**Background**

Packing halls that stack filled cartons by hand need a machine for the end of one line. We want a column-mounted cartesian palletizing robot: a fixed column, three straight axes at right angles and a wrist that turns the carton. It takes cartons from an infeed lane and stacks them on a pallet beside it. Lane, roller table, fence and control cabinet are supplied separately.

**Goals**

- Handle one carton at a time: up to 24 kg, 290 x 440 mm and 300 mm high, touched on its top only.
- Move 300 cartons an hour, two shifts a day.
- Stack four layers on pallets of 800 x 1,200 and 1,000 x 1,200 mm, whose deck lies 600 mm above the floor. Carton tops are set down from 900 mm up, and carried at up to 2,150 mm.
- Serve an area of 1,250 mm across the machine by 1,000 mm outward, measured at the carton's centre.
- Turn a carton 90 degrees either way.
- If power fails, neither the arm nor the carton may drop. Stop buttons give a category 1 stop to IEC 60204-1.

**Constraints**

- Floor space 1,100 x 1,850 mm; height 3,800 mm; mass 1,200 kg without carton.
- Supply: 200 V three-phase, 2.9 kW; compressed air at 0.5 MPa.
- The gripper joins at an ISO 9409-1-63-4-M6 face, so that customers can change it.
- Dry hall with cardboard dust.
- 40 machines a year, at a middle price.
- The maker is a small machine builder. Its mill takes nothing longer than 2.25 m, and tooling money covers one inexpensive tool for the whole machine.

The designer's answer:

**What the carton asks of the axes**

Carton tops between 900 and 2,150 mm mean 1,250 mm of working lift. I give the lift 1,520 mm between limit switches, the travel across the column 1,420 and the reach outward 1,100.

At 300 an hour a cycle has 12 s. I take the worst one: four vertical moves of 1,250 mm and two horizontal ones, in which both horizontal axes run together but never while the lift moves. At 0.8 m/s and 2.5 m/s² a vertical move takes 1.88 s; at 1.2 m/s and 3 m/s² a horizontal one takes 1.44 s. With 1 s for gripping and releasing, that is 11.4 s. These speeds stand.

I estimate the moving masses as 117 kg for lift carriage and travel beam, 83 for saddle and reach beam, 12 for the reach carriage and 10 for wrist and gripper. With the carton the lift carries 246 kg.

**Holding up 246 kg on a 2.9 kW supply**

Without a counterweight, each start upward peaks at 246 x (9.81 + 2.5) x 0.8 = 2.4 kW, and losses would bring that close to the whole supply. I hang about 180 kg between the uprights: eight 50 mm steel slabs between two yokes. That leaves 66 kg unbalanced. Raising it takes 650 N, and accelerating all 426 kg takes 1,065 N more, so 1.7 kN in all. A 1.5 kW servo through 10:1 and a 3:1 chain stage gives 4.77 x 30 / 0.077 = 1.86 kN before losses, about 1.67 kN after them, and 3.3 kN at its current limit. Acceleration lasts only a third of a second.

A ball screw is the other candidate. With 20 mm lead it needs 2,400 rpm, and a 32 mm screw over 1.9 m, simply supported at its ends, whips at about 1,100. Roller chain has no such limit and carries the counterweight as well. Two 08B chains run over 38-tooth wheels on one cross shaft, so both sides rise together. With the saddle at the near end, 129 kg hang about 850 mm off centre. If the rails took none of the tilt, one chain, 300 mm from the middle, would at rest carry (123 + 129 x 850 / 600) x 9.81 = 3.0 kN, about a sixth of its 17.8 kN breaking load. Each chain's anchor slides 14 mm on a draw screw, to even the pull.

**A column that cannot go on the mill**

The column is 2,440 mm tall, too long for the mill after welding. Each upright is a channel of 12 mm S235 plate, open inward, where the chain's rear run and the counterweight's guide fit. Laser-cut plates locate well enough for welding, but not for rails. So the size 35 rails are set parallel on a gauge and bedded in 4 mm of poured resin. A shim at each end of the carriage plate is chosen to the measured gap between the cheeks.

At full reach I estimate that the load tips the carriage forward with about 1.8 kN m. Over the 300 mm between blocks that is 6 kN, which the two sides share, unevenly when the saddle stands at one end.

**Two beams from one die**

Most of every kilogram on the carriage comes back as counterweight, so the mass limit settles aluminium for the beams and large plates that move. The one tool I buy is an extrusion die for a 200 x 100 section, used for both beams: 146 m a year. Its top has a trough for the belt, and its hollow takes the return run. The longer beam is 2,020 mm, so both rail seats are milled in one set-up.

For the reach, a ram that slides through the saddle would have to retract 1,100 mm towards the column and would run into it. A fixed beam with a small carriage avoids this and moves only 46 kg with the carton.

The travel rails lie 140 mm apart. Full reach puts about 1.4 kN m on them, or 5 kN a block, so I take long size 30 blocks with 47.3 kN capacity. The beam's upper row of ten M10 screws goes into its solid rear wall. The overturning load there is about 11 kN; if the last two screws at one end carried it all, each would see 5.5 kN.

Travel and reach use AT10 belts on 24-tooth pulleys, 240 mm a turn, through 10:1 gearboxes:

- Travel needs 129 x 3 = 390 N plus friction; 750 W gives about 560 N.
- Reach needs 46 x 3 = 140 N plus friction; 400 W gives about 300 N.

**Wrist and grip**

The wrist turns 135 degrees each way. The carton's inertia is 0.56 kg m²; reaching 180 degrees/s in 0.25 s takes 7 N m, and 200 W through 50:1 gives about 26. Two angular-contact bearings carry the spindle. Their hub hangs on its own screws, so the gearbox comes off without it.

Clamping jaws would need gaps between cartons, so I use suction. Six 80 mm cups of 170 N hold 1,020 N against the carton's 235 N. Each stem floats 15 mm on a spring for uneven tops. A latching valve keeps the suction on without power, as long as there is air.

**Stopping before the metal does**

Lift, travel and reach motors have spring brakes. The lift's holds 7.8 x 30 / 0.077 = 3.0 kN against 650 N. Limit switches trip 55, 70 and 50 mm before the end stops; at peak drive force the axes need about 50, 58 and 39. Behind them, two dampers of 130 J take the lift's 136 J, and one absorber of 140 J takes the travel's 93 J. The reach brings 33 J to one of 59 J. With a drive still pushing at its peak, the three become 223, 135 and 47 J. On estimated masses the travel's 135 is too near 140, so it needs a lower force limit or a larger absorber before release. A switch on each lift chain opens the stop circuit if the chain goes slack.

**Making, wiring, assembling**

Frame pieces are sawn tube and laser-cut plate, welded. Carriage plates and housings are milled from 6061, covers are folded sheet, shafts are C45. The valve cover is printed in PA12, since 40 a year pays for no mould. Motors, gearboxes, rails, chains, belts, bearings and air parts are bought.

Cables rise in a duct behind the column and pass three cable chains, one for each straight axis. A conduit loop between swivel elbows lets the wrist turn.

The stand is anchored first, and the column plumbed on jack screws and bolted. The counterweight goes in from above, then rails, head and idlers. Beams are built on the bench with belt and drive. Four M16 lock screws hold carriage and counterweight while the chains are pinned, and again when a chain is changed. Saddle, reach beam, wrist, gripper and cables follow.

**Check against the brief**

- Carton: 24 kg met, 4.3 times over at rest. Grip on real, dusty board while moving is to be tested. The cups cover 260 x 380 mm, inside the carton's top.
- Rate: 11.4 s of 12 in the worst cycle by calculation; to be tested, since it rests on gripping and releasing within 1 s.
- Heights: met, cup lips from 800 to 2,320 mm for 900 to 2,150; four layers end at 600 + 4 x 300 = 1,800.
- Area: met, 1,420 x 1,100 mm for 1,250 x 1,000; on either pallet the carton centres spread over at most 1,200 - 290 = 910.
- Turn: met, 135 degrees each way for 90.
- Power failure: the lift's brake holds the arm by calculation, as long as the drive chain is whole; for the carton missed. The latched valve needs air to keep the suction up, and without it only the ejector's check valve holds the carton; to be tested. Board leaks, so before release the machine must get an air receiver with its own check valve, large enough to feed the ejector until the carton has been taken down. The ejector draws air all that time, so the receiver's size, and whether it fits under the stand, must still be worked out; the model has neither the receiver nor its check valve yet. Category 1 stop: to be tested with the cabinet.
- Floor: met, 955 x 1,640 mm over the floor plates, of 1,100 x 1,850. The beams sweep beyond this, above the floor.
- Height: met, 3,423 mm over the chain guard, of 3,800.
- Mass: I budget 950 kg. Adding up the pieces gives nearer 1,080, to be weighed; both are under 1,200. Neither counts the air receiver and the shaft brake, for which the higher sum leaves 120 kg.
- Supply: the motors add up to 2.85 kW of output, so losses and the 24 V circuits would exceed 2.9 kW if all ran at full rating. They do not in this cycle, but the draw is to be tested.
- Air: not shown. The ejector is rated at 0.5 MPa, all that the supply gives, and filter, tube and valve lose some of it. That loss must be worked out, and if need be an ejector for lower pressure chosen.
- Tool face: met, four M6 on a 63 mm circle, a 40 mm bore and a 6 mm dowel hole, as the standard asks.
- Two shifts and dust: the guide blocks have wipers; life is to be tested.
- Mill and tooling: met, with a 2,020 mm beam on a 2,250 mm mill and one die.
- Price: not costed; parts and labour must be, for 40 a year, before release.

One weak spot I do not accept: the lift's drive chain has no second brake or catch behind it, though the unbalance loads it to only a fortieth of its strength. If it breaks or comes off, the arm falls, so before release the cross shaft must get a spring brake and a speed sensor of its own: once shaft and motor fall out of step, the brake must drop in, and stop and hold the arm without this chain. The brake's torque, its seat on the column's head and its way in must still be worked out; the model has neither this brake nor its speed sensor yet.

Weak spots still open: the lift's switches leave at most 5 mm beyond its stopping distance, which a few milliseconds of delay use up; the dampers then take what speed is left. The switch dogs must move inward, for which the lift has 100 mm to spare below and 170 above. The wrist has no holding brake. Weight does not turn its upright axis, but the conduit might; if a trial without power shows this, its motor must get a brake. The sag of the long reach is still to be worked out, for beams, guides and column together, and measured.

design.py (build123d, millimetres) builds the pieces and their assembly, and ends with product, the parts list, where each made piece names the folder of its shop programs. Its other words: bodies: what moves as one, the first standing still; joins: how the copies of a body hold; joints: a tree, each at 0 in the pose drawn; stops: copies that meet at the end of a range; couples: gears, screws, belts and cables; followers: pushed along until they touch; springs: their two ends; cables: drawn only; order: each copy with the way it comes from, and how far; show: about six seconds of the product at work; stands: false if it is held, hung or bolted down; mounted: what a wall, door or bench holds; slings: cloth or cord fast to two bodies; yearly: how many are made in a year; spec: the ratings, loads, sizes and flows of such a product; drives: what moves each axis; tools: tool points with their payload; tolerances: datums, sizes and fits that matter, by piece. Part 1 of 5:

FILE: design.py
"""Column-mounted cartesian palletizer: lift (Z), travel (X), reach (Y), wrist and vacuum gripper."""
import math
from collections import defaultdict, namedtuple
from contextlib import contextmanager
from functools import cache

from build123d import *


# ---------------------------------------------------------------- threads and fits
PITCH = {4: 0.7, 5: 0.8, 6: 1, 8: 1.25, 10: 1.5, 12: 1.75, 16: 2}
CORE = {4: 3.3, 5: 4.2, 6: 5, 8: 6.8, 10: 8.5, 12: 10.2, 16: 14}
CLEAR = {4: 4.5, 5: 5.5, 6: 6.6, 8: 9, 10: 11, 12: 13.5, 16: 17.5}
COUNTERBORE = {4: 8, 5: 10, 6: 11, 8: 15, 10: 18}
SLIP, WIDE_SLIP, PRESS = 0.04, 0.1, 0.01  # off a spigot, off one in a milled bore, and on a bearing's journal
TIGHT = 0.02  # holes for pressed pins are reamed so much under size
LEAD_IN = 0.5

Z_RANGE, X_RANGE, Y_RANGE, WRIST_RANGE, FLOAT = (-755, 875), (-1235, 375), (-745, 485), (-135, 135), 15
Z_LEAD, X_LEAD, Y_LEAD = 55, 70, 50  # the limit switches trip so far ahead of the dampers: a stop from full speed takes 50, 58 and 39

# ---------------------------------------------------------------- stand
TUBE_W, TUBE_H, TUBE_WALL, TUBE_R = 100, 150, 5, 10
STAND_REAR, STAND_FRONT, STAND_NEAR, STAND_FAR, STAND_TOP = -725, 110, -520, 1020, 605
CAP_T, CAP_INSET, VENT = 5, 3, 6  # vents for welding
STAND_BEAM_L = STAND_FAR - STAND_NEAR - 2 * CAP_T
STAND_CROSS_L = STAND_FRONT - STAND_REAR - 2 * TUBE_W
FLOOR_PLATE = (220, 260, 15)
ANCHORS, LEVELLER = [(-80, -100), (80, 100)], (80, -100)  # M16 floor anchors and M12 levelling screw
LEG_L = STAND_TOP - TUBE_H - FLOOR_PLATE[2]
PAD_L, PAD_W, STAND_PAD_T, FOOT_PAD_T = 150, 300, 20, 15
PAD_BOLTS, PAD_JACKS = [(25, -125), (25, 125)], [(-60, -125), (-60, 125)]

# ---------------------------------------------------------------- column
FOOT_W, FOOT_H, FOOT_L, FOOT_Y = 200, 100, 830, 360
FOOT_X = STAND_FRONT - CAP_T - FOOT_L / 2
FOOT_Z = STAND_TOP + STAND_PAD_T + FOOT_PAD_T
FOOT_TIES_X = (-130, -500)
COLUMN_Z, COLUMN_H, COLUMN_D, COLUMN_Y = FOOT_Z + FOOT_H, 2440, 270, 350
COLUMN_TOP = COLUMN_Z + COLUMN_H
SIDE_T, FLANGE_T, FLANGE_W, TIE_T, HEAD_T = 12, 12, 85, 8, 15
INNER_Y = COLUMN_Y - SIDE_T
GAP_Y = INNER_Y - FLANGE_W  # half the opening between the uprights
FLARE_L, FLARE_H, FLARE_TOE = 580, 300, 10
FLANGE_L = COLUMN_H - HEAD_T
FLANGE_Y = INNER_Y - FLANGE_W / 2
TIE_H, BOX_TIE_Z, REAR_TIE_Z = 240, 880, 2095  # rear ties
TOP_TIE_H, MID_TIE_H, MID_TIE_Z = 80, 360, 1820
HEAD_SCREW_Y, HEAD_TIE_SCREW_Y = 320, 120
HEAD_PLAY = 3  # between the head plate and each side plate, for the scatter of welding
EYE_BOSS, EYE_Y = (30, 30, 25), -190  # carries the lashing eye under the middle tie
EYE_COLLAR, EYE_RING, EYE_H, EYE_THREAD = (30, 10), (54, 30), 53, 20.5  # DIN 580, M12
BOARD_L, BOARD_H, BOARD_D, BOARD_Z, BOARD_SCREW_Y = 480, 95, 22, 3128, 200
WHEEL_SLOT = (28, 150)  # where the idler looks through the front flange
STOW_X, STOW_Z = (-460, -410, -360), 825  # the four M16 service lock screws are parked in the flares
LOCK, WEIGHT_LOCK_X = (-26, 1925), -166  # in use, two pass through the cheeks and two lie under the counterweight
SLEEVE_D, SLEEVE_SEAT, SLEEVE_BORE, SLEEVE_GAP = 30, 25, 17, 2  # leads a lock screw from its cheek up to the side plate
PIN_ACCESS = 15  # the counterweight's anchor pins go in through the side plates
GUIDE_W, GUIDE_D, GUIDE_R, GUIDE_Z, GUIDE_L = 20, 30, 4, 850, 2210
REST_L, REST_W, REST_T, REST_CORNER, REST_BUFFER_Y = 80, 125, 20, 8, 245  # the counterweight's bottom stops

Rail = namedtuple("Rail", "size w h waist pitch screw hole head sink top gap block_w block_l steel_l along across thread deep grams_m block_grams")
RAIL_35 = Rail(35, 34, 29, 25, 80, 8, 9, 14, 12, 55, 7.5, 70, 112.4, 80, 50, 50, 8, 12, 6300, 1450)
RAIL_30 = Rail(30, 28, 26, 20.5, 80, 8, 9, 14, 12, 45, 6, 60, 120.4, 93, 60, 40, 8, 10, 4470, 1160)  # long blocks, C = 47.3 kN
RAIL_20 = Rail(20, 20, 17.5, 14.6, 60, 5, 6, 9.5, 8.5, 30, 4.6, 44, 77.5, 50.5, 36, 32, 5, 6, 2210, 300)
Z_RAIL_X, Z_RAIL_Z, Z_RAIL_L = -78, 2040, 2150
BED_T, BED_SHOULDER = 4, 5  # the lift rails are set parallel on a gauge and bedded in poured resin, which takes up the warp of the welded column
Buffer = namedtuple("Buffer", "d h head thread stud stroke joules")
Absorber = namedtuple("Absorber", "d length stroke rod head nut joules grams")
LIFT_BUFFER, WRIST_BUFFER = Buffer(50, 45, 39, 8, 20, 22, 130), Buffer(21, 18, 16, 5, 8, 9, 10)
Stop = namedtuple("Stop", "w t out reach heel screw screw_l screws_apart sink thread")
Z_STOP = Stop(80, 30, 95, 69, 19, 10, 80, 56, 27, LIFT_BUFFER.thread)
SWITCH_D, SWITCH_L, SWITCH_TAIL, SWITCH_GAP, SWITCH_NUT = 12, 60, 6, 2.5, (18, 6)  # M12 x 1, flush; they ride on the slides, and each is set to its own dog
DOG_L, DOG_W, DOG_H, DOG_SCREWS, DOG_SINK = 110, 20, 12, (-40, 40), 4.5
Z_SWITCH_X, Z_SWITCHES = -22, (1790, 2175)  # in the far cheek

# ---------------------------------------------------------------- lift drive: 08B-1 chains, 10 x 3 to 1
CHAIN_P, ROLLER, CHAIN_INSIDE, CHAIN_INNER, CHAIN_W, PLATE_H, PLATE_T, CHAIN_PIN = 12.7, 8.51, 7.75, 11.3, 17, 11.8, 1.55, 4.5
TOOTH_W = 7.2
LIFT_TEETH, LIFT_RUN = 38, 192  # pitches from shaft to idler
BIG_TEETH, SMALL_TEETH, DRIVE_LINKS, DRIVE_ANGLE = 57, 19, 90, 195
CHAIN_Y, DRIVE_CHAIN_Y = 300, 396
PILLOW_H, PILLOW_L, PILLOW_W, PILLOW_FOOT, PILLOW_BOLTS, PILLOW_Y = 47.6, 167, 48, 18, 127, 245  # UCP207
INSERT_D, INSERT_RIM, INSERT_B, INSERT_SHORT, INSERT_OUTER_B = 72, 46.1, 42.9, 17.5, 20
RISER_L, RISER_W, RISER_H, RISER_X, RISER_SCREWS = 212, 50, 60, -80, (-85, 35)
SHAFT_D, SHAFT_X, SHAFT_Z, SHAFT_NEAR, SHAFT_FAR = 35, -64, COLUMN_TOP + RISER_H + PILLOW_H, -335, 405
LIFT_HUB, BIG_HUB, SMALL_HUB = (80, 36), (80, 36), (54, 28)  # diameter, length over the teeth
SHAFT_KEY = (10, 8, 36)  # DIN 6885
IDLER_Z = SHAFT_Z - LIFT_RUN * CHAIN_P
AXLE_D, AXLE_T, AXLE_PCD, AXLE_SLIDE, IDLER_HUB = 76, 14, 54, 14, (80, 24)
CARRIAGE_PINS, WEIGHT_PIN = (102, 105), 83  # chain joints below the shaft that take anchor pins
HOOD_T, HOOD_W, HOOD_H, HOOD_R, HOOD_SLOT, HOOD_SCREW_Z = 2, 135, 220, 16, 56, 25
HOOD_L = RISER_L + 2 * HOOD_T
GUARD_R, GUARD_SMALL_R, GUARD_D, GUARD_T, MOTOR_PLATE_T = 135, 70, 65, 1.5, 12
GUARD_POSTS = [(150, 45), (150, -45), (245, 0)]  # along and across the drive chain
MOTOR_LUG, MOTOR_SCREWS = (-265, -140, 2965, 3200), [(x, z) for x in (-243, -162) for z in (2990, 3115)]
CHAIN_SWITCH_Z, CHAIN_SWITCH_L, CHAIN_SWITCH_OUT, CHAIN_SHOE = 2260, 40, 7, (16, 2)  # one feels the load strand of each chain just above its anchor
ANCHOR_PIN, PIN_HEAD, E_CLIP = 4.45, (8, 2), (3.2, 7, 0.6)  # DIN 6799

# ---------------------------------------------------------------- counterweight
WEIGHT_X, WEIGHT_D, SLAB_L, SLAB_T, SLABS, YOKE_L, YOKE_T, ROD_Y = -208, 90, 560, 50, 8, 600, 25, 200
WEIGHT_H = SLABS * SLAB_T + 2 * YOKE_T
WEIGHT_PIN_Z = SHAFT_Z - WEIGHT_PIN * CHAIN_P  # it hangs by its upper yoke alone
WEIGHT_Z = WEIGHT_PIN_Z - (WEIGHT_H - YOKE_T) / 2
FORK_W, FORK_GAP, FORK_NOSE, FORK_ROOT = 46, 18, 9, 8
SHOE, SHOE_Y, SHOE_SCREWS, SHOE_PLAY = (60, 52, 25), 302, [(-19, -14), (19, -14)], (1.5, 3)

# ---------------------------------------------------------------- lift carriage
BEAM_Z, X_FACE = 2110, 160
BEAM_H, BEAM_T = 200, 100
CHEEK_T, CHEEK_REAR, CHEEK_Z, CHEEK_H = 20, -125, 1950, 490
CHEEK_Y = COLUMN_Y + BED_T + RAIL_35.top
SHIM_T = 2  # at each end of the carriage plate, chosen to the gap that is measured between the cheeks
CARRIAGE_END = CHEEK_Y - SHIM_T
CHEEK_NOTCH = (-28, 60, 12)  # front side, height and radius of the corner that goes down over the lower stop
STRIKE_L, STRIKE_W, STRIKE_T, STRIKE_SCREWS = 76, 45, 5, (-31, 31)  # let into both edges of each cheek, they cover the whole head of a damper
STRIKE_SEATS = (CHEEK_NOTCH[1] + STRIKE_T - CHEEK_H / 2, CHEEK_H / 2 - STRIKE_T)
Z_BLOCKS = (-120, 180)
CARRIAGE_T, CARRIAGE_H = 25, 270
CARRIAGE_X = X_FACE - BEAM_T - CARRIAGE_T
CARRIAGE_Z = CHEEK_Z + (CHEEK_H - CARRIAGE_H) / 2
CARRIAGE_SCREWS, CARRIAGE_DOWELS = (-115, -45, 45, 115), (-80, 80)
X_BEAM_SCREWS = [s * y for s in (-1, 1) for y in (70, 205, 235, 355, 385)]
X_BEAM_DOWELS = [(s * 140, -55) for s in (-1, 1)]
ANCHOR_H, ANCHOR_SCREWS, ANCHOR_SLIDE = 70, (-16, 16), 14  # each anchor is drawn down its slots until both chains pull alike, then clamped
DRAW_SCREW_IN, ANCHOR_STAY_W, ANCHOR_STAY_T, ANCHOR_STAY_OUT = 7, 60, 12, 15
ANCHOR_Z = SHAFT_Z - sum(CARRIAGE_PINS) / 2 * CHAIN_P
BAR_H, BAR_T, BAR_FROM, BAR_TO, BAR_SCREWS = 40, 15, -22, 206, (-8, 44)
SHELF_Z, SHELF_X, SHELF_REAR, SHELF_FRONT, SHELF_NEAR, SHELF_FAR = 1745, 137, 62, 212, -1160, 600
SHELF_LIP, SHELF_T, SHELF_SCREWS = 25, 3, (80, 194)
X_TRAY_Z, X_TRAY_REAR, X_TRAY_W, X_TRAY_L, X_POST_Y = 2315, 50, 130, 2100, 880
TRAY_T, TRAY_LIP = 2, 20
STAY_Y, STAY_W, STAY_DOWN, STAY_FOOT, STAY_T, STAY_SCREW_Z, STAY_SCREW_X, STAY_SCREWS = 300, 80, 165, 80, 3, 2180, 92, (-25, 25)

# ---------------------------------------------------------------- both beams: x along, y up, z out of the ribbed face
WALL, LAND, TROUGH_FLOOR, LAND_START = 8, 16, 32, -32  # inside of the section
GROOVES, GROOVE_W, GROOVE_DEEP, EDGE_GROOVE, EDGE_GROOVE_W = (-28, -14, 0, 14, 28), 8, 2.5, 94, 5
SLOT_V, SLOT_W, SLOT_LIP, SLOT_DEEP, SLOT_INSIDE = -80, 8, 4.5, 12.2, 18  # slot 8
BOLT_V = 45  # the upper screws of a beam bear its overturning moment, and are tapped into its solid rear wall
SEAT, SEAT_PLAY, SWITCH_V = 2, 1, GROOVES[-1]
PULLEY_V, PULLEY_TEETH, BELT_P, BELT_PLD, BELT_BACK, BELT_TOOTH = 12, 24, 10, 0.9, 1.1, (2.5, 3.65, 2.5)  # AT10
PULLEY_R = PULLEY_TEETH * BELT_P / (2 * math.pi)
PULLEY_L, PULLEY_FLANGE, PULLEY_BORE, PULLEY_KEY = 58, 82, 25, (8, 7, 40)
HOUSING_L, HOUSING_H, HOUSING_R, HOUSING_WALL, HOUSING_BORE = 120, 176, 10, 18, 88
HOUSING_PORTS, HOUSING_SINK, WINDOW = 64, 58, (86, 62, 8.5)
BEARING_6204, BEARING_6205 = (20, 47, 14), (25, 52, 15)
CAP_SPIGOT, CAP_FLOAT, END_CAP_T, CAP_RELIEF, CAP_EYE = 3, 0.3, 8, 38, 22
DIAMOND_SCREWS, DIAMOND_R, DIAMOND_TIP, DIAMOND_HUB = [(0, -42), (0, 42)], 30, 10, (46, 4)
SQUARE_CAP, SQUARE_SCREWS = 80, [(x, y) for x in (-30, 30) for y in (-30, 30)]
BELL_D, BELL_T, BELL_PCD, BELL_SPIGOT, BELL_WALL, KEY_HOLE = 118, 10, 104, 90, 8, 10
COLLAR_D, COLLAR_T, STUB_D, STUB_OUT, STUB_KEY, NOSE_OUT = 28, 4, 18, 26, (6, 6, 22), 6
BEARING_IN = CAP_SPIGOT + BEARING_6204[2]  # from either face of a housing to the inner side of its bearing
X_ABSORBER, Y_ABSORBER = Absorber(25, 110, 25, 8, (22, 10), (30, 3.5), 140, 310), Absorber(20, 73, 15, 6, (18, 7), (24, 3), 59, 150)
ABSORBER_PITCH, ABSORBER_PISTON = 1.5, (12, 6)
X_STOP, Y_STOP = Stop(100, 35, 40, 21, 25, 8, 55, 80, 0, X_ABSORBER.d), Stop(100, 20, 30, 14, 10, 8, 45, 80, 0, Y_ABSORBER.d)
Striker = namedtuple("Striker", "w h screw screws screw_l")
X_STRIKER, Y_STRIKER = Striker(30, 35, 8, (-70, 0, 70), 35), Striker(25, 25, 6, (-30, 0, 30), 25)  # behind each slide, where they meet the absorbers
HANGER_U, HANGER_L, HANGER_W, HANGER_WEB, HANGER_FOOT = 40, 60, 66, 36, 10  # belt fixings
CLAMP_T, CLAMP_SCREWS = 11, [(x, y) for x in (-18, 18) for y in (-28, 28)]
HANGER_SCREWS, JACK_V, JACK_W, TENSION = (-18, 18), 22, 9, 10
BRIDGE_V, BRIDGE_T = 103, 15  # the plate that reaches over a beam to its belt
BELT_TOP = PULLEY_V + PULLEY_R + BELT_BACK
POST_AF, POST_W = 10, -BEAM_T + LAND / 2

Slide = namedtuple("Slide", "name length rail rail_v rail_from rail_to belt_w span lead stop stops absorber striker switches posts cap_screws")
X_SLIDE = Slide("X", 2020, RAIL_30, 70, -1000, 1000, 50, X_RANGE, X_LEAD, X_STOP, (-1010, 1010), X_ABSORBER, X_STRIKER, (10, 130), (-X_POST_Y, X_POST_Y), tuple(DIAMOND_SCREWS))
Y_SLIDE = Slide("Y", 1620, RAIL_20, 62, -645, 795, 32, Y_RANGE, Y_LEAD, Y_STOP, (-670, 810), Y_ABSORBER, Y_STRIKER, (-42, 42), (-690, 785), tuple(SQUARE_SCREWS))

# ---------------------------------------------------------------- saddle
SADDLE_Y, SADDLE_L, SADDLE_T, SADDLE_LOW, X_BLOCKS = 430, 330, 25, -145, (-104, 104)
SADDLE_X = X_FACE - SEAT + RAIL_30.top
SADDLE_FACE = SADDLE_X + SADDLE_T
Y_FACE, Y_ROOT = 275, 500
Y_MID, Y_BACK = Y_ROOT + Y_SLIDE.length / 2, Y_FACE + BEAM_T
ARM_T, ARM_END, ARM_HOLE, Y_BEAM_SCREWS = 20, 900, 124, (560, 710, 860)
ARM_Y = Y_BACK + ARM_T / 2
ARM_STEP = (590, 40, 8)  # from here its top falls, over this length, out of the way of the reach bridge
Y_BEAM_DOWELS = [(545, -55), (880, -55)]
ARM_END_SCREWS, ARM_DOWELS, ARM_EDGE_SCREWS, ARM_STAGGER = (-80, -28, 28, 80), (-54, 54), (275, 345, 545), 50
GUSSET_T, GUSSET_END, GUSSET_FAR, GUSSET_SCREWS = 20, 640, 530, (300, 430, 495)
TOP_KNEE, TOP_END, TOP_SCREWS = 285, 580, (280, 425, 475)
STRAP_FROM, STRAP_TO, STRAP_T, STRAP_COLUMNS, STRAP_ROWS = 502, 636, 8, (550, 615), (-84, -40, 40, 84)
ROOT_COVER_L, ROOT_COVER_OUT, ROOT_COVER_T, ROOT_COVER_SCREWS = 200, 22, 2, [(330, 300), (470, 300)]
TOW_W, TOW_H, TOW_T, TOW_REAR, TOW_SCREW_V, TOW_SCREWS = 70, 56, 3, 78, -133, (-22, 22)
Y_TRAY_Z, Y_TRAY_FROM, Y_TRAY_TO, Y_TRAY_W = 2250, 596, 2150, 104
Y_SHELF_FROM, Y_SHELF_TO, Y_SHELF_W, Y_SHELF_H, Y_SHELF_SCREWS = 1300, 2100, 85, 66, (1330, 1700, 2070)

# Cable chains: outer radius of the bend, height, width, length of the fixed and of the moving run
Carrier = namedtuple("Carrier", "r h w fixed moving inner_tongue")
Z_CARRIER, Z_CARRIER_AT = Carrier(110, 40, 100, 570, 440, False), (-310, 490, 1530)
X_CARRIER, X_CARRIER_Y = Carrier(91, 36, 100, 920, 840, False), -400
Y_CARRIER, Y_CARRIER_X, Y_CARRIER_Y = Carrier(75, 30, 60, 475, 295, True), 1855, 420
CARRIER_WALL, CARRIER_PITCH, TONGUE, TONGUE_EDGE = 1.5, 46, 30, 14
Z_BRACKET_T, Z_BRACKET_H = 4, 80
Z_FIXED_SCREWS, Z_MOVING_SCREWS = (-240, -175), (-105, -60)  # the fixed ones lie on either side of the weight guide

# ---------------------------------------------------------------- reach carriage and wrist
WRIST_X, WRIST_Y = 1510, 160
Y_PLATE_L, Y_PLATE_T, Y_BLOCKS, Y_BRIDGE_L, Y_BRIDGE_SCREWS = 200, 20, (-60, 60), 160, (-60, 0, 60)
RACE_X, RACE_W, RACE_DEEP, RACE_REAR, Y_BRIDGE_TAIL = -100, 42, 9, 385, 10  # the cables cross the bridge in a covered raceway
RACE_COVER_W, RACE_COVER_T, RACE_SCREWS = 66, 2, [(x, y) for x in (-27, 27) for y in (-30, 90)]
Y_PLATE_FACE = Y_FACE + SEAT - RAIL_20.top - Y_PLATE_T
DECK_Z, DECK_T, DECK_L, DECK_NOSE, DECK_SCREWS, DECK_COVER_SCREWS = BEAM_Z + SADDLE_LOW, 25, 166, 62, (-66, -38, 38, 66), (-35, 30)
WRIST_COVER_T, WRIST_COVER_H, WRIST_COVER_NOTCH, WRIST_COVER_AIR = 2, 165, 70, 5
GROMMET, GROMMET_X, GROMMET_Z = (6.4, 10, 15, 2), -50, 2055  # bore, groove, flange and its thickness
HUB_D, HUB_H, HUB_SPIGOT, HUB_RIB, SEAL = 120, 45, 4, 10, (35, 52, 7)
HUB_PCD, HUB_SINK, SPACER = 108, 7, (25.1, 31)
SPINDLE_FLANGE, SPINDLE_T, SPINDLE_GAP, SPINDLE_PCD, PILOT = 110, 10, 2, 90, (40, 5)
LOCK_NUT = (25, 38, 11)  # M25 x 1.5 with a nylon insert
DISC_D, DISC_T = 185, 12
STOP_PIN, STOP_PIN_R = (16, 40), 77  # it meets a buffer 3 degrees beyond each end of the wrist's range
WRIST_STOP_R, WRIST_STOP_ANGLE, WRIST_STOP_H, WRIST_STOP_SCREWS, WRIST_STOP_SINK, WRIST_BUFFER_AT = 62, 22, 54, (-11, 11), 7, (72.5, -42)
DISC_Z = DECK_Z - HUB_H - SPINDLE_GAP - SPINDLE_T - DISC_T
STEM_D, STEM_WALL = 60, 4
TOOL_D, TOOL_T, TOOL_PCD, TOOL_BORE, TOOL_DOWEL = 80, 20, 63, 40, 6  # ISO 9409-1-63-4-M6: the pilot centres the gripper and one dowel keys it
TOOL_PILOT_H, TOOL_PILOT_STEM = 6, (16, 11)
HOSE_Z, HOSE_X, HOSE_OUT, HOSE_D, HOSE_THREAD = 2080, 135, 45, 42.5, 40  # conduit NW 36
ELBOW_DROP, ELBOW_OUT, HOSE_ANGLE, HOSE_STRAIGHT = 30, 40, -79, 65  # the loop that lets the wrist turn
HOSE_END_X, HOSE_END_Z, HOSE_STAY_T, HOSE_STAY_H, HOSE_STAY_SCREWS, HOSE_WINDOW = 290, 1650, 4, 64, (-12, 12), (30, 18)
HOSE_W, HOSE_H, HOSE_FOOT, HOSE_T, HOSE_TAB, HOSE_SCREWS = 66, 130, 80, 3, (50, 60), [(64, 72), (90, 72)]

# ---------------------------------------------------------------- gripper
CUP_Z, GRIPPER_Z, GRIPPER_T = 1500, 1590, 12
CUPS = [(x, y) for x in (-90, 0, 90) for y in (-150, 150)]
GRIPPER_BAR, GRIPPER_SPINE, GRIPPER_WING, GRIPPER_R = (224, 44), 64, (-125, 226, 64), 12
CUP_D, CUP_H, CUP_HEX, CUP_THREAD = 80, 34, (17, 6), (13.16, 1.337, 9.5)
CUP_NECK, CUP_COLLAR = (13, 24, 12), (20, 2)  # bore, outside and length of the rubber neck; the fitting's collar behind it
ROD_D, ROD_HEAD, ROD_SHOULDER, ROD_THREAD, ROD_BORE = 12, (24, 18), 15, (10, 12), 4.2
BUSH = (12, 16, 22, 3)  # bore, outside, flange, its thickness
SPRING_WIRE, SPRING_D, SPRING_FREE, SPRING_COILS = 1.2, 19, 39, 5
ROD_Z = CUP_Z + CUP_H + CUP_HEX[1]
SPRING_Z = ROD_Z + ROD_HEAD[1]
SPRING_L = GRIPPER_Z - BUSH[3] - SPRING_Z
GRIPPER_TOP = GRIPPER_Z + GRIPPER_T
STEM_L = DISC_Z - GRIPPER_TOP - TOOL_T
EJECTOR_X, EJECTOR, EJECTOR_SCREWS = -104, (26, 40, 105), [(0, -13), (0, 13)]
MANIFOLD_Y, MANIFOLD, MANIFOLD_SCREWS = -78, (56, 44, 22), [(-21, 0), (21, 0)]
VALVE_X, VALVE, VALVE_SCREWS = 172, (50, 28, 40), [(-17, 0), (17, 0)]
VALVE_BOX, VALVE_BOX_WALL, VALVE_BOX_SCREWS = (106, 70, 74), 3, (-30, 30)
CARTON = (290, 440, 300)

# ---------------------------------------------------------------- servos and planetary gearboxes
Motor = namedtuple("Motor", "watts newton_metres side length flange spigot pcd screw shaft shaft_l key grams")
Gearbox = namedtuple("Gearbox", "ratio d length adapter spigot pcd screw shaft shaft_l key grams")
Z_MOTOR, Z_GEARBOX = Motor(1500, 4.77, 100, 185, 10, 95, 115, 8, 19, 45, 6, 6500), Gearbox(10, 115, 74, 48, 80, 100, 10, 25, 55, 8, 6000)
X_MOTOR, X_GEARBOX = Motor(750, 2.39, 80, 148, 8, 70, 90, 6, 19, 35, 6, 3100), Gearbox(10, 80, 60, 36, 60, 70, 6, 20, 40, 6, 2100)
Y_MOTOR, Y_GEARBOX = Motor(400, 1.27, 60, 136, 7, 50, 70, 5, 14, 30, 5, 1700), Gearbox(10, 60, 47, 30, 40, 52, 5, 14, 35, 5, 900)
W_MOTOR, W_GEARBOX = Motor(200, 0.64, 60, 76, 7, 50, 70, 5, 14, 30, 5, 820), Gearbox(50, 60, 55, 30, 40, 52, 5, 14, 35, 5, 1100)
REGISTER = 3  # height of their spigots
SMALL_COUPLING, LARGE_COUPLING, COUPLING_SET, COUPLING_GAP = (40, 50), (55, 58), 10, 1

# ---------------------------------------------------------------- connections
POWER_D, SIGNAL_D, LEAD_D, TUBE_D, MAIN_TUBE_D, Z_POWER_D = 7, 6, 4, 6, 8, 10  # cables and air tubes
# Side by side in the lift's cable chain: wrist motor and encoder, gripper, air, Y switches, X switches, Y motor and encoder, Z switches, chain switches, X motor and encoder
LANES, LANE, AIR_LANE = (POWER_D, SIGNAL_D, SIGNAL_D, MAIN_TUBE_D, LEAD_D, LEAD_D, POWER_D, SIGNAL_D, LEAD_D, LEAD_D, POWER_D, SIGNAL_D), 8, 3
Z_LANES = [(-55, Z_POWER_D), (-40, SIGNAL_D)]
RISER_OUT = 26  # the cables rise so far behind the column
BOX_L, BOX_H, BOX_POST, BOX_T = 300, 200, 105, 2
GASKET_W, GASKET_T, GASKET_SQUEEZE = 8, 3, 1  # under the box's rim
ENTRY, ENTRY_Y, ENTRY_WINDOW, ENTRY_SCREWS = (204, 42, 4), 22, (174, 22), [(x, y) for x in (-94, 94) for y in (-14, 14)]  # seals round each cable in the box's top
BOX_POSTS, EARTH_AT = [(y, z) for y in (-125, 125) for z in (-60, 60)], (-95, -30)
SOCKET, SOCKET_Y, SOCKET_SCREWS, SOCKET_CUT = (44, 114, 28), (-55, 55), [(x, y) for x in (-16, 16) for y in (-51.5, 51.5)], (35, 86)  # size 16 B
DUCT_Z, DUCT_L, DUCT_Y, DUCT_POST, DUCT_POSTS, DUCT_EXIT = 2095, 1730, (-100, 130), 50, [(y, z) for y in (-85, 115) for z in (-150, 90)], (110, 270)
DUCT_NOTCH, TRIM = 10, (1.5, 8)  # what is left of the wall at the notch; wall and depth of the trim on its edge
COMB, COMB_EAR, COMB_Y, COMB_SCREWS, BOX_COMB_Z = (220, 20, 21), (18, 6), 15, (-102, 102), 82  # the rising cables are tied to two combs
AIR_UNIT_Z, AIR_UNIT_OUT, AIR_UNIT_SCREWS = 1180, 58, [(-34, -20), (34, -20)]
CONDUIT_D, PAIR_D = 28.5, 13  # between the cable chains the cables run in conduits NW 23, or as a pair, held by P-clips
P_CLIP_W, P_CLIP_T, P_CLIP_EAR = 15, 1.5, 9
CHEEK_CONDUIT_X, CHEEK_CLIPS, SHELF_CLIP_Y = 12, (2020, 1890), 588
PAIR_V, PAIR_CLIPS, LEAD_X, LEAD_CLIPS = -45, (580, 900), 55, (-200, 0, 200)
GUSSET_CLIP, REACH_CONDUIT_V, ARM_CLIP_X, REACH_CLIPS = (450, 445), 13, 800, (1040, 1240)

# ================================================================ features that many pieces share
UP, DOWN, EAST, WEST, NORTH, SOUTH = (0, 0, 1), (0, 0, -1), (1, 0, 0), (-1, 0, 0), (0, 1, 0), (0, -1, 0)
ON = (Align.CENTER, Align.CENTER, Align.MIN)
UNDER = (Align.CENTER, Align.CENTER, Align.MAX)
CUT = Mode.SUBTRACT
SIDES = (-1, 1)


def frame(origin, z_dir=UP, x_dir=None):
    return Plane(origin=origin, x_dir=x_dir, z_dir=z_dir).location


def at_z(z, points):
    return [(x, y, z) for x, y in points]


def polar(radius, angle):
    return radius * math.cos(math.radians(angle)), radius * math.sin(math.radians(angle))


def bolt_circle(pcd, start=0):
    return [polar(pcd / 2, start + 90 * k) for k in range(4)]


def block(x0, x1, y0, y1, z0, z1, mode=Mode.ADD):
    with Locations(((x0 + x1) / 2, (y0 + y1) / 2, (z0 + z1) / 2)):
        Box(abs(x1 - x0), abs(y1 - y0), abs(z1 - z0), mode=mode)


def boss(point, way, d, height, mode=Mode.ADD):
    with Locations(frame(point, way)):
        Cylinder(d / 2, height, align=ON, mode=mode)


def holes(points, way, d, depth):
    """Round holes into the face that looks along way."""
    with Locations(*[frame(point, way) for point in points]):
        Cylinder(d / 2, depth, align=UNDER, mode=CUT)


def tapped(points, way, m, depth):
    """Blind threads, drilled three pitches deeper."""
    holes(points, way, m, depth)
    holes(points, way, CORE[m], depth + 3 * PITCH[m])


def counterbored(points, way, m, depth, sink):
    holes(points, way, CLEAR[m], depth)
    holes(points, way, COUNTERBORE[m], sink)


def lead_in(point, way, d):
    with Locations(frame(point, way)):
        Cone(d / 2, d / 2 + LEAD_IN, LEAD_IN, align=UNDER, mode=CUT)


def key_depth(key):
    return {5: 3, 6: 3.5, 8: 4, 10: 5}[key[0]]


def keyseat(d, z, key):
    """A DIN 6885 seat on the +x side of a shaft along z."""
    extrude(slot_on(d, z, key), amount=-key_depth(key), mode=CUT)


def slot_on(d, z, key):
    with BuildSketch(Plane((d / 2, 0, z), x_dir=UP, z_dir=EAST)) as seat:
        SlotOverall(key[2], key[0])
    return seat.sketch


def keyed_bore(d, key_w, z0, z1):
    boss((0, 0, z0), UP, d, z1 - z0, CUT)
    block(0, d / 2 + {5: 2.3, 6: 2.8, 8: 3.3, 10: 3.3}[key_w], -key_w / 2, key_w / 2, z0, z1, CUT)


def half_section(points, edge=LEAD_IN):
    """The outline (radius, z) of a turned piece, counter-clockwise, with its outside corners chamfered."""
    corners = []
    for before, here, after in zip(points[-1:] + points[:-1], points, points[1:] + points[:1]):
        a, b = Vector(here) - Vector(before), Vector(after) - Vector(here)
        if edge and here[0] and a.cross(b).Z > 0.9 * a.length * b.length and min(a.length, b.length) > 2 * edge:
            corners += [Vector(here) - a.normalized() * edge, Vector(here) + b.normalized() * edge]
        else:
            corners.append(Vector(here))
    return Plane.XZ * Face(Wire.make_polygon(corners))


def bend_radius(t):
    return 1.5 * t


def pan(x0, x1, y0, y1, t, walls, radius=None):
    """Bent sheet: a floor on z = 0 within these outer sizes, and walls {way: height} folded up from it."""
    outer = (radius or bend_radius(t)) + t
    inset = {way: outer * (way in walls) for way in (EAST, WEST, NORTH, SOUTH)}
    xa, xb, ya, yb = x0 + inset[WEST], x1 - inset[EAST], y0 + inset[SOUTH], y1 - inset[NORTH]
    edges = {EAST: ((xb, yb), NORTH, SOUTH, yb - ya), WEST: ((xa, ya), SOUTH, NORTH, yb - ya),
             NORTH: ((xa, yb), WEST, EAST, xb - xa), SOUTH: ((xb, ya), EAST, WEST, xb - xa)}
    with BuildPart() as sheet:
        block(xa, xb, ya, yb, 0, t)
        for way, height in walls.items():
            start, behind, ahead, length = edges[way]
            across = Plane(origin=start, x_dir=way, z_dir=ahead)
            with BuildSketch(across):
                with Locations((0, outer)):
                    Circle(outer)
                    Circle(outer - t, mode=CUT)
                Rectangle(outer, outer, align=Align.MIN, mode=Mode.INTERSECT)
            extrude(amount=length)
            ears = [(outer - t - 0.3) * (end in walls) for end in (behind, ahead)]  # they close the corners
            with Locations(across.location * Pos(outer - t, outer, -ears[0])):
                Box(t, height - outer, length + sum(ears), align=Align.MIN)
    return sheet.part


def teardrop(r1, r2, distance, angle=0):
    """The outline round a circle at the origin and a smaller one at that distance and angle."""
    lean = math.degrees(math.acos((r1 - r2) / distance))
    far = Vector(polar(distance, angle))
    with BuildSketch() as outline:
        with BuildLine():
            ThreePointArc(polar(r1, angle + lean), polar(r1, angle + 180), polar(r1, angle - lean))
            Line(polar(r1, angle - lean), far + polar(r2, angle - lean))
            ThreePointArc(far + polar(r2, angle - lean), far + polar(r2, angle), far + polar(r2, angle + lean))
            Line(far + polar(r2, angle + lean), polar(r1, angle + lean))
        make_face()
    return outline.sketch


def rail_holes(rail, length):
    count = int((length - 2 * rail.head) // rail.pitch) + 1
    return [(k - (count - 1) / 2) * rail.pitch for k in range(count)]


def block_holes(rail, places):
    """Screw places of guide blocks that run along x."""
    return [(x + i * rail.along / 2, y + j * rail.across / 2) for x, y in places for i in SIDES for j in SIDES]


def tongue_holes(carrier, moving):
    """Screw places at one end of a cable chain, along its run and across it."""
    return [((carrier.moving if moving else carrier.fixed) + TONGUE / 2, s * (carrier.w / 2 - TONGUE_EDGE)) for s in SIDES]


def clip_ear(d):
    """From the middle of what a P-clip holds to its screw."""
    return d / 2 + P_CLIP_EAR


def clip_out(d):
    """From a P-clip's seat to the middle of what it holds."""
    return d / 2 + P_CLIP_T


def dog_places(trips, switches):
    """The middles of two dogs, whose inner ends these switches reach when their slide stands at the trip points."""
    return [trip + switch + s * DOG_L / 2 for s, trip, switch in zip(SIDES, trips, switches)]


def striker_length(slide):
    """It presses an absorber home at each end of the range."""
    return slide.stops[1] - slide.stops[0] - 2 * (slide.absorber.length + slide.absorber.head[1]) - slide.span[1] + slide.span[0]


def slide_dogs(slide):
    run = (slide.span[1] - slide.span[0]) / 2 - slide.absorber.stroke - slide.lead
    return dog_places([sum(slide.stops) / 2 + s * run for s in SIDES], slide.switches)


def pitch_radius(teeth):
    return CHAIN_P / 2 / math.sin(math.pi / teeth)


def chain_centres(n1, n2, links):
    """The distance at which a chain of that many links lies taut."""
    distance = links * CHAIN_P / 3
    for _ in range(20):
        a = math.asin((pitch_radius(n1) - pitch_radius(n2)) / distance)
        distance = (links - n1 * (0.5 + a / math.pi) - n2 * (0.5 - a / math.pi)) * CHAIN_P / 2 / math.cos(a)
    return distance


LIFT_R = pitch_radius(LIFT_TEETH)
LIFT_LINKS = 2 * LIFT_RUN + LIFT_TEETH
FRONT_RUN_X, REAR_RUN_X = SHAFT_X + LIFT_R, SHAFT_X - LIFT_R
DRIVE_C = chain_centres(BIG_TEETH, SMALL_TEETH, DRIVE_LINKS)
MOTOR_AT = polar(DRIVE_C, DRIVE_ANGLE)  # from the cross shaft, in x and z
GUARD_POSTS_AT = [tuple(Vector(post).rotate(Axis.Z, DRIVE_ANGLE))[:2] for post in GUARD_POSTS]
AXLE_SCREWS, BELL_SCREWS = bolt_circle(AXLE_PCD), bolt_circle(BELL_PCD)
Z_STOPS_Z = [Z_RAIL_Z + s * (Z_RAIL_L + Z_STOP.t) / 2 for s in SIDES]
X_CARRIER_AT = (SHELF_X, X_CARRIER_Y, SHELF_Z + SHELF_T + X_CARRIER.r)
Y_CARRIER_AT = (Y_CARRIER_X, Y_CARRIER_Y, BEAM_Z + BRIDGE_V + BRIDGE_T + Y_CARRIER.h - Y_CARRIER.r)
Z_FIXED_Z, Z_MOVING_Z = [Z_CARRIER_AT[2] + tongue_holes(Z_CARRIER, moving)[0][0] for moving in (False, True)]
TOW_Y = X_CARRIER_Y + tongue_holes(X_CARRIER, True)[0][0]
TOW_Z = X_CARRIER_AT[2] + X_CARRIER.r
BAR_Y = CHEEK_Y + CHEEK_T + BAR_T / 2
BAR_Z = SHELF_Z - BAR_H / 2
X_BELT_X = X_FACE - BEAM_T / 2
Y_DRIVE_X = Y_ROOT - HOUSING_L / 2
Z_DOGS = dog_places([end - s * Z_LEAD for s, end in zip(SIDES, Z_RANGE)], Z_SWITCHES)
WEIGHT_LOCK = (WEIGHT_LOCK_X, WEIGHT_Z - WEIGHT_H / 2 - 8)
ANCHOR_PINS = [s * (CARRIAGE_PINS[1] - CARRIAGE_PINS[0]) / 2 * CHAIN_P for s in SIDES]
Z_BLOCK_HOLES = [(Z_RAIL_X + across, along) for along, across in block_holes(RAIL_35, [(z, 0) for z in Z_BLOCKS])]
X_BLOCK_HOLES = block_holes(RAIL_30, [(u, s * X_SLIDE.rail_v) for u in X_BLOCKS for s in SIDES])
Y_BLOCK_HOLES = block_holes(RAIL_20, [(u, s * Y_SLIDE.rail_v) for u in Y_BLOCKS for s in SIDES])
HEAD_SCREWS = [(x, s * y) for x in (-FLANGE_T / 2, FLANGE_T / 2 - COLUMN_D) for s in SIDES for y in (HEAD_SCREW_Y, HEAD_TIE_SCREW_Y)]
HOUSING_SCREWS = [(s * HOUSING_PORTS, -w) for s in SIDES for w in (LAND / 2, BEAM_T - LAND / 2)]
SPINDLE_SCREWS, SPINDLE_DOWEL = bolt_circle(SPINDLE_PCD), polar(SPINDLE_PCD / 2, 45)
HUB_SCREWS, TOOL_SCREWS, TOOL_DOWEL_AT = bolt_circle(HUB_PCD, 45), bolt_circle(TOOL_PCD, 45), (TOOL_PCD / 2, 0)
SET_SCREW_WAY = (*polar(1, 225), 0)


# ================================================================ stand
def tube(w, h, length, vent):
    """Hollow section along z, with a vent hole in its -y wall."""
    with BuildPart() as part:
        with BuildSketch():
            RectangleRounded(w, h, TUBE_R)
            RectangleRounded(w - 2 * TUBE_WALL, h - 2 * TUBE_WALL, TUBE_R - TUBE_WALL, mode=CUT)
        extrude(amount=length / 2, both=True)
        holes([(0, -h / 2, vent)], SOUTH, VENT, TUBE_WALL)
    return part.part


def tube_cap(w, h):
    with BuildPart() as part:
        with BuildSketch():
            RectangleRounded(w - 2 * CAP_INSET, h - 2 * CAP_INSET, TUBE_R - CAP_INSET)
        extrude(amount=CAP_T)
    return part.part


def plate(w, h, t, corner=0):
    """A rectangle about the origin, standing on z = 0."""
    with BuildPart() as part:
        Box(w, h, t, align=ON)
        if corner:
            fillet(part.edges().filter_by(Axis.Z), corner)
    return part.part


def make_stand_beam():
    return tube(TUBE_W, TUBE_H, STAND_BEAM_L, 0)


def make_stand_cross_beam():
    return tube(TUBE_W, TUBE_H, STAND_CROSS_L, 0)


def make_stand_leg():
    return tube(TUBE_W, TUBE_H, LEG_L, 0)


def make_stand_cap():
    return tube_cap(TUBE_W, TUBE_H)


def make_floor_plate():
    t = FLOOR_PLATE[2]
    with BuildPart() as part:
        add(plate(*FLOOR_PLATE, 10))
        holes(at_z(t, ANCHORS), UP, CLEAR[16], t)
        holes(at_z(t, [LEVELLER]), UP, 12, t)
    return part.part


def make_stand_pad():
    with BuildPart() as part:
        add(plate(PAD_L, PAD_W, STAND_PAD_T, 5))
        holes(at_z(STAND_PAD_T, PAD_BOLTS), UP, 16, STAND_PAD_T)
    return part.part


# ================================================================ column
def make_foot():
    return tube(FOOT_W, FOOT_H, FOOT_L, 0)


def make_foot_tie():
    return tube(TUBE_H, TUBE_W, 2 * FOOT_Y - FOOT_W, 0)


def make_foot_cap():
    return tube_cap(FOOT_W, FOOT_H)


def make_foot_pad():
    with BuildPart() as part:
        add(plate(PAD_L, PAD_W, FOOT_PAD_T, 5))
        holes(at_z(FOOT_PAD_T, PAD_BOLTS), UP, CLEAR[16], FOOT_PAD_T)
        holes(at_z(FOOT_PAD_T, PAD_JACKS), UP, 12, FOOT_PAD_T)
    return part.part


def side_plate(threads):
    """The web of an upright with its flared foot; the origin is the front lower corner."""
    def through(points, d):
        holes([(x, z - COLUMN_Z, SIDE_T) for x, z in points], UP, d, SIDE_T)

    with BuildPart() as part:
        with BuildSketch():
            Polygon((0, 0), (0, COLUMN_H), (-COLUMN_D, COLUMN_H), (-COLUMN_D, FLARE_H), (-FLARE_L, FLARE_TOE), (-FLARE_L, 0), align=None)
            with Locations([(SHAFT_X + x, IDLER_Z - COLUMN_Z + z) for x, z in AXLE_SCREWS]):  # the idler slides to take up the return chain
                SlotCenterToCenter(AXLE_SLIDE, CLEAR[8], rotation=90, mode=CUT)
        extrude(amount=SIDE_T)
        through([(Z_RAIL_X, Z_RAIL_Z + z) for z in rail_holes(RAIL_35, Z_RAIL_L)], RAIL_35.screw)
        through([(Z_RAIL_X + s * Z_STOP.screws_apart / 2, z + end * (Z_STOP.t / 2 - Z_STOP.heel)) for end, z in zip(SIDES, Z_STOPS_Z) for s in SIDES], Z_STOP.screw)
        through([LOCK, WEIGHT_LOCK], 16)
        through([(REAR_RUN_X, WEIGHT_PIN_Z)], PIN_ACCESS)
        for points, m in threads:
            through(points, m)
    return part.part


def make_near_side_plate():
    return side_plate([([(STOW_X[0], STOW_Z)], 16)])


def make_far_side_plate():
    return side_plate([([(x, STOW_Z) for x in STOW_X], 16), (MOTOR_SCREWS, 10), ([(x, Z_FIXED_Z) for x in Z_FIXED_SCREWS], 6),
                       ([(Z_SWITCH_X, z + u) for z in Z_DOGS for u in DOG_SCREWS], 4)])


def flange_bar():
    with BuildPart() as part:
        block(-FLANGE_W / 2, FLANGE_W / 2, 0, FLANGE_L, 0, FLANGE_T)
        tapped([(HEAD_SCREW_Y - FLANGE_Y, FLANGE_L, FLANGE_T / 2)], NORTH, 6, 14)
    return part.part


def make_front_flange():
    with BuildPart() as part:
        add(flange_bar())
        with BuildSketch():
            with Locations((CHAIN_Y - FLANGE_Y, IDLER_Z - COLUMN_Z)):
                RectangleRounded(*WHEEL_SLOT, 6)
        extrude(amount=FLANGE_T, mode=CUT)
    return part.part


def make_rear_flange():
    with BuildPart() as part:
        add(flange_bar())
        holes([(x, AIR_UNIT_Z - COLUMN_Z + z, FLANGE_T) for x, z in AIR_UNIT_SCREWS], UP, 6, FLANGE_T)
    return part.part


def make_box_tie():
    with BuildPart() as part:
        add(plate(2 * GAP_Y, TIE_H, TIE_T))
        holes(at_z(TIE_T, [*BOX_POSTS, EARTH_AT]), UP, 6, TIE_T)
        holes([(COMB_Y + y, BOX_COMB_Z, TIE_T) for y in COMB_SCREWS], UP, 5, TIE_T)
    return part.part


def make_middle_tie():
    return plate(2 * GAP_Y, MID_TIE_H, TIE_T)


def make_duct_tie():
    with BuildPart() as part:
        add(make_middle_tie())
        holes([(y, DUCT_Z - REAR_TIE_Z + z, TIE_T) for y, z in DUCT_POSTS], UP, 6, TIE_T)
        holes([(COMB_Y + y, 0, TIE_T) for y in COMB_SCREWS], UP, 5, TIE_T)
    return part.part


def make_top_tie():
    with BuildPart() as part:
        block(-GAP_Y, GAP_Y, -TOP_TIE_H, 0, 0, FLANGE_T)
        tapped([(s * HEAD_TIE_SCREW_Y, 0, FLANGE_T / 2) for s in SIDES], NORTH, 6, 14)
        holes([(s * BOARD_SCREW_Y, BOARD_Z - COLUMN_Z - FLANGE_L, FLANGE_T) for s in SIDES], UP, 5, FLANGE_T)
    return part.part


def make_weight_guide():
    with BuildPart() as part:
        add(plate(GUIDE_W, GUIDE_D, GUIDE_L, GUIDE_R))
    return part.part


def make_weight_rest():
    """Lies in the corner of side plate and rear flange, which is its origin, and clears their weld."""
    with BuildPart() as part:
        block(0, REST_L, 0, REST_W, 0, REST_T)
        chamfer(part.edges().filter_by(Axis.Z).sort_by_distance((0, 0, 0))[0], REST_CORNER)
        holes([(WEIGHT_X + COLUMN_D - FLANGE_T, INNER_Y - REST_BUFFER_Y, REST_T)], UP, LIFT_BUFFER.thread, REST_T)
    return part.part


def make_eye_boss():
    with BuildPart() as part:
        add(plate(*EYE_BOSS))
        holes([(0, 0, 0)], DOWN, 12, EYE_BOSS[2])
    return part.part


def make_head_plate():
    with BuildPart() as part:
        with BuildSketch():
            with Locations((-COLUMN_D / 2, 0)):
                Rectangle(COLUMN_D, 2 * (INNER_Y - HEAD_PLAY))
            with Locations([(REAR_RUN_X, s * CHAIN_Y) for s in SIDES]):  # the chains drop to the counterweight here
                RectangleRounded(32, 30, 6, mode=CUT)
        extrude(amount=HEAD_T)
        holes(at_z(HEAD_T, HEAD_SCREWS), UP, CLEAR[6], HEAD_T)
        holes([(RISER_X + x, s * PILLOW_Y, HEAD_T) for x in RISER_SCREWS for s in SIDES], UP, CLEAR[12], HEAD_T)
    return part.part


def make_head_board():
    with BuildPart() as part:
        add(pan(-BOARD_L / 2, BOARD_L / 2, -BOARD_H / 2, BOARD_H / 2, HOOD_T, {NORTH: BOARD_D, SOUTH: BOARD_D}))
        holes([(s * BOARD_SCREW_Y, 0, HOOD_T) for s in SIDES], UP, CLEAR[5], HOOD_T)
    return part.part


def stop_block(stop):
    """Carries a buffer or a shock absorber at the end of a rail; it is screwed down on y = 0, and the blow comes from +z."""
    with BuildPart() as part:
        block(-stop.w / 2, stop.w / 2, 0, stop.out, 0, stop.t)
        fixing = [(s * stop.screws_apart / 2, stop.out, stop.heel) for s in SIDES]
        holes(fixing, NORTH, CLEAR[stop.screw], stop.out)
        if stop.sink:
            holes(fixing, NORTH, COUNTERBORE[stop.screw], stop.sink)
        holes([(0, stop.reach, stop.t)], UP, stop.thread, stop.t)
    return part.part


def make_lift_stop():
    return stop_block(Z_STOP)


def make_switch_dog():
    with BuildPart() as part:
        add(plate(DOG_L, DOG_W, DOG_H))
        counterbored([(u, 0, DOG_H) for u in DOG_SCREWS], UP, 4, DOG_H, DOG_SINK)
    return part.part


# ================================================================ lift drive
def make_riser():
    with BuildPart() as part:
        add(plate(RISER_L, RISER_W, RISER_H))
        tapped([(SHAFT_X - RISER_X + s * PILLOW_BOLTS / 2, 0, RISER_H) for s in SIDES], UP, 12, 24)
        tapped([(x, 0, 0) for x in RISER_SCREWS], DOWN, 12, 24)
        tapped([(RISER_L / 2, 0, HOOD_SCREW_Z)], EAST, 5, 10)
        tapped([(-RISER_L / 2, 0, HOOD_SCREW_Z)], WEST, 5, 10)
    return part.part


SHAFT_KEYS_Y = [s * (CHAIN_Y + (LIFT_HUB[1] - TOOTH_W) / 2) for s in SIDES] + [DRIVE_CHAIN_Y - (BIG_HUB[1] - TOOTH_W) / 2]


def make_cross_shaft():
    r = (SHAFT_D - PRESS) / 2
    with BuildPart() as part:
        revolve(half_section([(0, SHAFT_NEAR), (r, SHAFT_NEAR), (r, SHAFT_FAR), (0, SHAFT_FAR)]), Axis.Z)
        for z in SHAFT_KEYS_Y:
            keyseat(SHAFT_D, z, SHAFT_KEY)
    return part.part


CLIP_GROOVE = (23.9, 1.3)  # DIN 471, 25
IDLER_SEAT = INNER_Y - CHAIN_Y - BEARING_6205[2] / 2

def make_idler_axle():
    journal, seat_end = (BEARING_6205[0] + PRESS) / 2, IDLER_SEAT + BEARING_6205[2]
    groove_r, groove_end = CLIP_GROOVE[0] / 2, seat_end + CLIP_GROOVE[1]
    with BuildPart() as part:
        revolve(half_section([(0, 0), (AXLE_D / 2, 0), (AXLE_D / 2, AXLE_T), (16, AXLE_T), (16, IDLER_SEAT), (journal, IDLER_SEAT),
                              (journal, seat_end), (groove_r, seat_end), (groove_r, groove_end), (journal, groove_end), (journal, groove_end + 3), (0, groove_end + 3)]), Axis.Z)
        holes(at_z(AXLE_T, AXLE_SCREWS), UP, 8, AXLE_T)
    return part.part


HOOD_Y = COLUMN_Y - HOOD_W / 2


def make_hood():
    with BuildPart() as part:
        add(pan(-HOOD_L / 2, HOOD_L / 2, -HOOD_W / 2, HOOD_W / 2, HOOD_T, {EAST: HOOD_H, WEST: HOOD_H}, HOOD_R))
        holes([(HOOD_L / 2, PILLOW_Y - HOOD_Y, HOOD_H - HOOD_SCREW_Z)], EAST, CLEAR[5], HOOD_L)
    return part.part


def make_hood_side():
    with BuildPart() as part:
        block(-RISER_L / 2, RISER_L / 2, 0, HOOD_H - HOOD_T, 0, HOOD_T)
        fillet(part.edges().filter_by(Axis.Z).group_by(Axis.Y)[-1], HOOD_R)
    return part.part


def make_hood_shaft_side():
    with BuildPart() as part:
        add(make_hood_side())
        with BuildSketch():
            with Locations((SHAFT_X - RISER_X, 0)):
                SlotCenterToCenter(2 * (SHAFT_Z - COLUMN_TOP), HOOD_SLOT, rotation=90)
        extrude(amount=HOOD_T, mode=CUT)
    return part.part


def make_motor_plate():
    """Back of the chain guard and seat of the gearbox; the origin is on the cross shaft."""
    x0, x1, z0, z1 = MOTOR_LUG
    t = MOTOR_PLATE_T
    with BuildPart() as part:
        with BuildSketch():
            add(teardrop(GUARD_R, GUARD_SMALL_R, DRIVE_C, DRIVE_ANGLE))
            with Locations(((x0 + x1) / 2 - SHAFT_X, (z0 + z1) / 2 - SHAFT_Z)):
                RectangleRounded(x1 - x0, z1 - z0, 10)
            with Locations([(x - SHAFT_X, z - SHAFT_Z) for x, z in MOTOR_SCREWS]):  # the plate slides to tighten the drive chain
                SlotCenterToCenter(10, CLEAR[10], mode=CUT)
            Circle(HOOD_SLOT / 2, mode=CUT)
        extrude(amount=t)
        holes([(*MOTOR_AT, t)], UP, Z_GEARBOX.spigot, t)
        lead_in((*MOTOR_AT, t), UP, Z_GEARBOX.spigot)
        holes([(MOTOR_AT[0] + x, MOTOR_AT[1] + y, t) for x, y in bolt_circle(Z_GEARBOX.pcd, 45)], UP, CLEAR[Z_GEARBOX.screw], t)
        holes(at_z(t, GUARD_POSTS_AT), UP, 6, t)
    return part.part


GUARD_SEAM = 0.4  # the rolled strip meets in the middle of the lower flank


def make_guard_rim():
    lean = math.degrees(math.acos((GUARD_R - GUARD_SMALL_R) / DRIVE_C))
    middle = (Vector(polar(GUARD_R, lean)) + Vector(DRIVE_C, 0) + polar(GUARD_SMALL_R, lean)) / 2
    with BuildPart() as part:
        with BuildSketch():
            add(teardrop(GUARD_R, GUARD_SMALL_R, DRIVE_C))
            add(teardrop(GUARD_R - GUARD_T, GUARD_SMALL_R - GUARD_T, DRIVE_C), mode=CUT)
            with Locations(middle):
                Rectangle(4 * GUARD_T, GUARD_SEAM, rotation=lean, mode=CUT)
        extrude(amount=GUARD_D)
    return part.part


def make_guard_face():
    with BuildPart() as part:
        extrude(teardrop(GUARD_R, GUARD_SMALL_R, DRIVE_C), GUARD_T)
        holes(at_z(GUARD_T, GUARD_POSTS), UP, CLEAR[6], GUARD_T)
    return part.part


# ================================================================ counterweight
def make_weight_slab():
    with BuildPart() as part:
        add(plate(WEIGHT_D, SLAB_L, SLAB_T, 6))
        holes([(0, s * ROD_Y, SLAB_T) for s in SIDES], UP, CLEAR[16], SLAB_T)
    return part.part


def make_weight_yoke():
    """Closes the stack. The upper one takes the anchor pins and the lifting eye; the chains pass freely through the forks of the lower."""
    run = REAR_RUN_X - WEIGHT_X
    with BuildPart() as part:
        with BuildSketch():
            Rectangle(WEIGHT_D, YOKE_L)
            for s in SIDES:
                with Locations((GUIDE_W, s * CHAIN_Y)):
                    Rectangle(run + FORK_NOSE - GUIDE_W, FORK_W, align=(Align.MIN, Align.CENTER))
                with Locations((run - FORK_ROOT, s * CHAIN_Y)):
                    Rectangle(2 * FORK_NOSE, FORK_GAP, align=(Align.MIN, Align.CENTER), mode=CUT)
        extrude(amount=YOKE_T)
        holes([(0, s * ROD_Y, YOKE_T) for s in SIDES], UP, CLEAR[16], YOKE_T)
        holes([(0, 0, YOKE_T)], UP, 12, YOKE_T)
        holes([(x, s * (SHOE_Y + y), YOKE_T) for x, y in SHOE_SCREWS for s in SIDES], UP, 6, YOKE_T)
        for s in SIDES:
            holes([(run, s * (CHAIN_Y + FORK_W / 2), YOKE_T / 2)], (0, s, 0), CHAIN_PIN, FORK_W)
    return part.part


def make_guide_shoe():
    with BuildPart() as part:
        with BuildSketch():
            RectangleRounded(*SHOE[:2], 2)
            with Locations((0, INNER_Y - GUIDE_D / 2 - SHOE_Y)):
                RectangleRounded(GUIDE_W + 2 * SHOE_PLAY[0], GUIDE_D + 2 * SHOE_PLAY[1], GUIDE_R + 1, mode=CUT)
        extrude(amount=SHOE[2])
        holes(at_z(SHOE[2], SHOE_SCREWS), UP, CLEAR[6], SHOE[2])
    return part.part


# ================================================================ lift carriage
def make_cheek():
    def through(points, d):
        holes([(x, z - CHEEK_Z, CHEEK_T) for x, z in points], UP, d, CHEEK_T)

    plate_x, front, top = CARRIAGE_X + CARRIAGE_T / 2, CARRIAGE_X + CARRIAGE_T, CHEEK_H / 2
    (leg, _, radius), (low, high) = CHEEK_NOTCH, STRIKE_SEATS
    inside = [(leg - STRIKE_T, high), (leg, low)]
    with BuildPart() as part:
        with BuildSketch() as outline:
            Polygon((leg, -top), (front, -top), (front, top), (leg, top), inside[0], (CHEEK_REAR, high), (CHEEK_REAR, low), inside[1], align=None)
            fillet([corner for corner in outline.vertices() if (round(corner.X), round(corner.Y)) not in inside], 3)
            fillet([outline.vertices().sort_by_distance(corner)[0] for corner in inside], radius)
        extrude(amount=CHEEK_T)
        for end, seat in zip(SIDES, STRIKE_SEATS):
            tapped([(Z_RAIL_X + x, seat, CHEEK_T / 2) for x in STRIKE_SCREWS], (0, end, 0), 5, 13)
        through([(x, CHEEK_Z + z) for x, z in Z_BLOCK_HOLES], CLEAR[8])
        through([(plate_x, CARRIAGE_Z + z) for z in CARRIAGE_SCREWS], CLEAR[10])
        through([(plate_x, CARRIAGE_Z + z) for z in CARRIAGE_DOWELS], 8 - TIGHT)
        through([(x, BAR_Z) for x in BAR_SCREWS] + [(x, Z_MOVING_Z) for x in Z_MOVING_SCREWS], 6)
        through([(CHEEK_CONDUIT_X - clip_ear(CONDUIT_D), z) for z in CHEEK_CLIPS], 5)
        through([(Z_SWITCH_X, z) for z in Z_SWITCHES], SWITCH_D)
        through([LOCK], SLEEVE_SEAT)
        lead_in((LOCK[0], LOCK[1] - CHEEK_Z, CHEEK_T), UP, SLEEVE_SEAT)
        lead_in((LOCK[0], LOCK[1] - CHEEK_Z, 0), DOWN, SLEEVE_SEAT)
    return part.part


def make_strike_plate():
    with BuildPart() as part:
        add(plate(STRIKE_L, STRIKE_W, STRIKE_T, 3))
        holes([(x, 0, STRIKE_T) for x in STRIKE_SCREWS], UP, CLEAR[5], STRIKE_T)
    return part.part
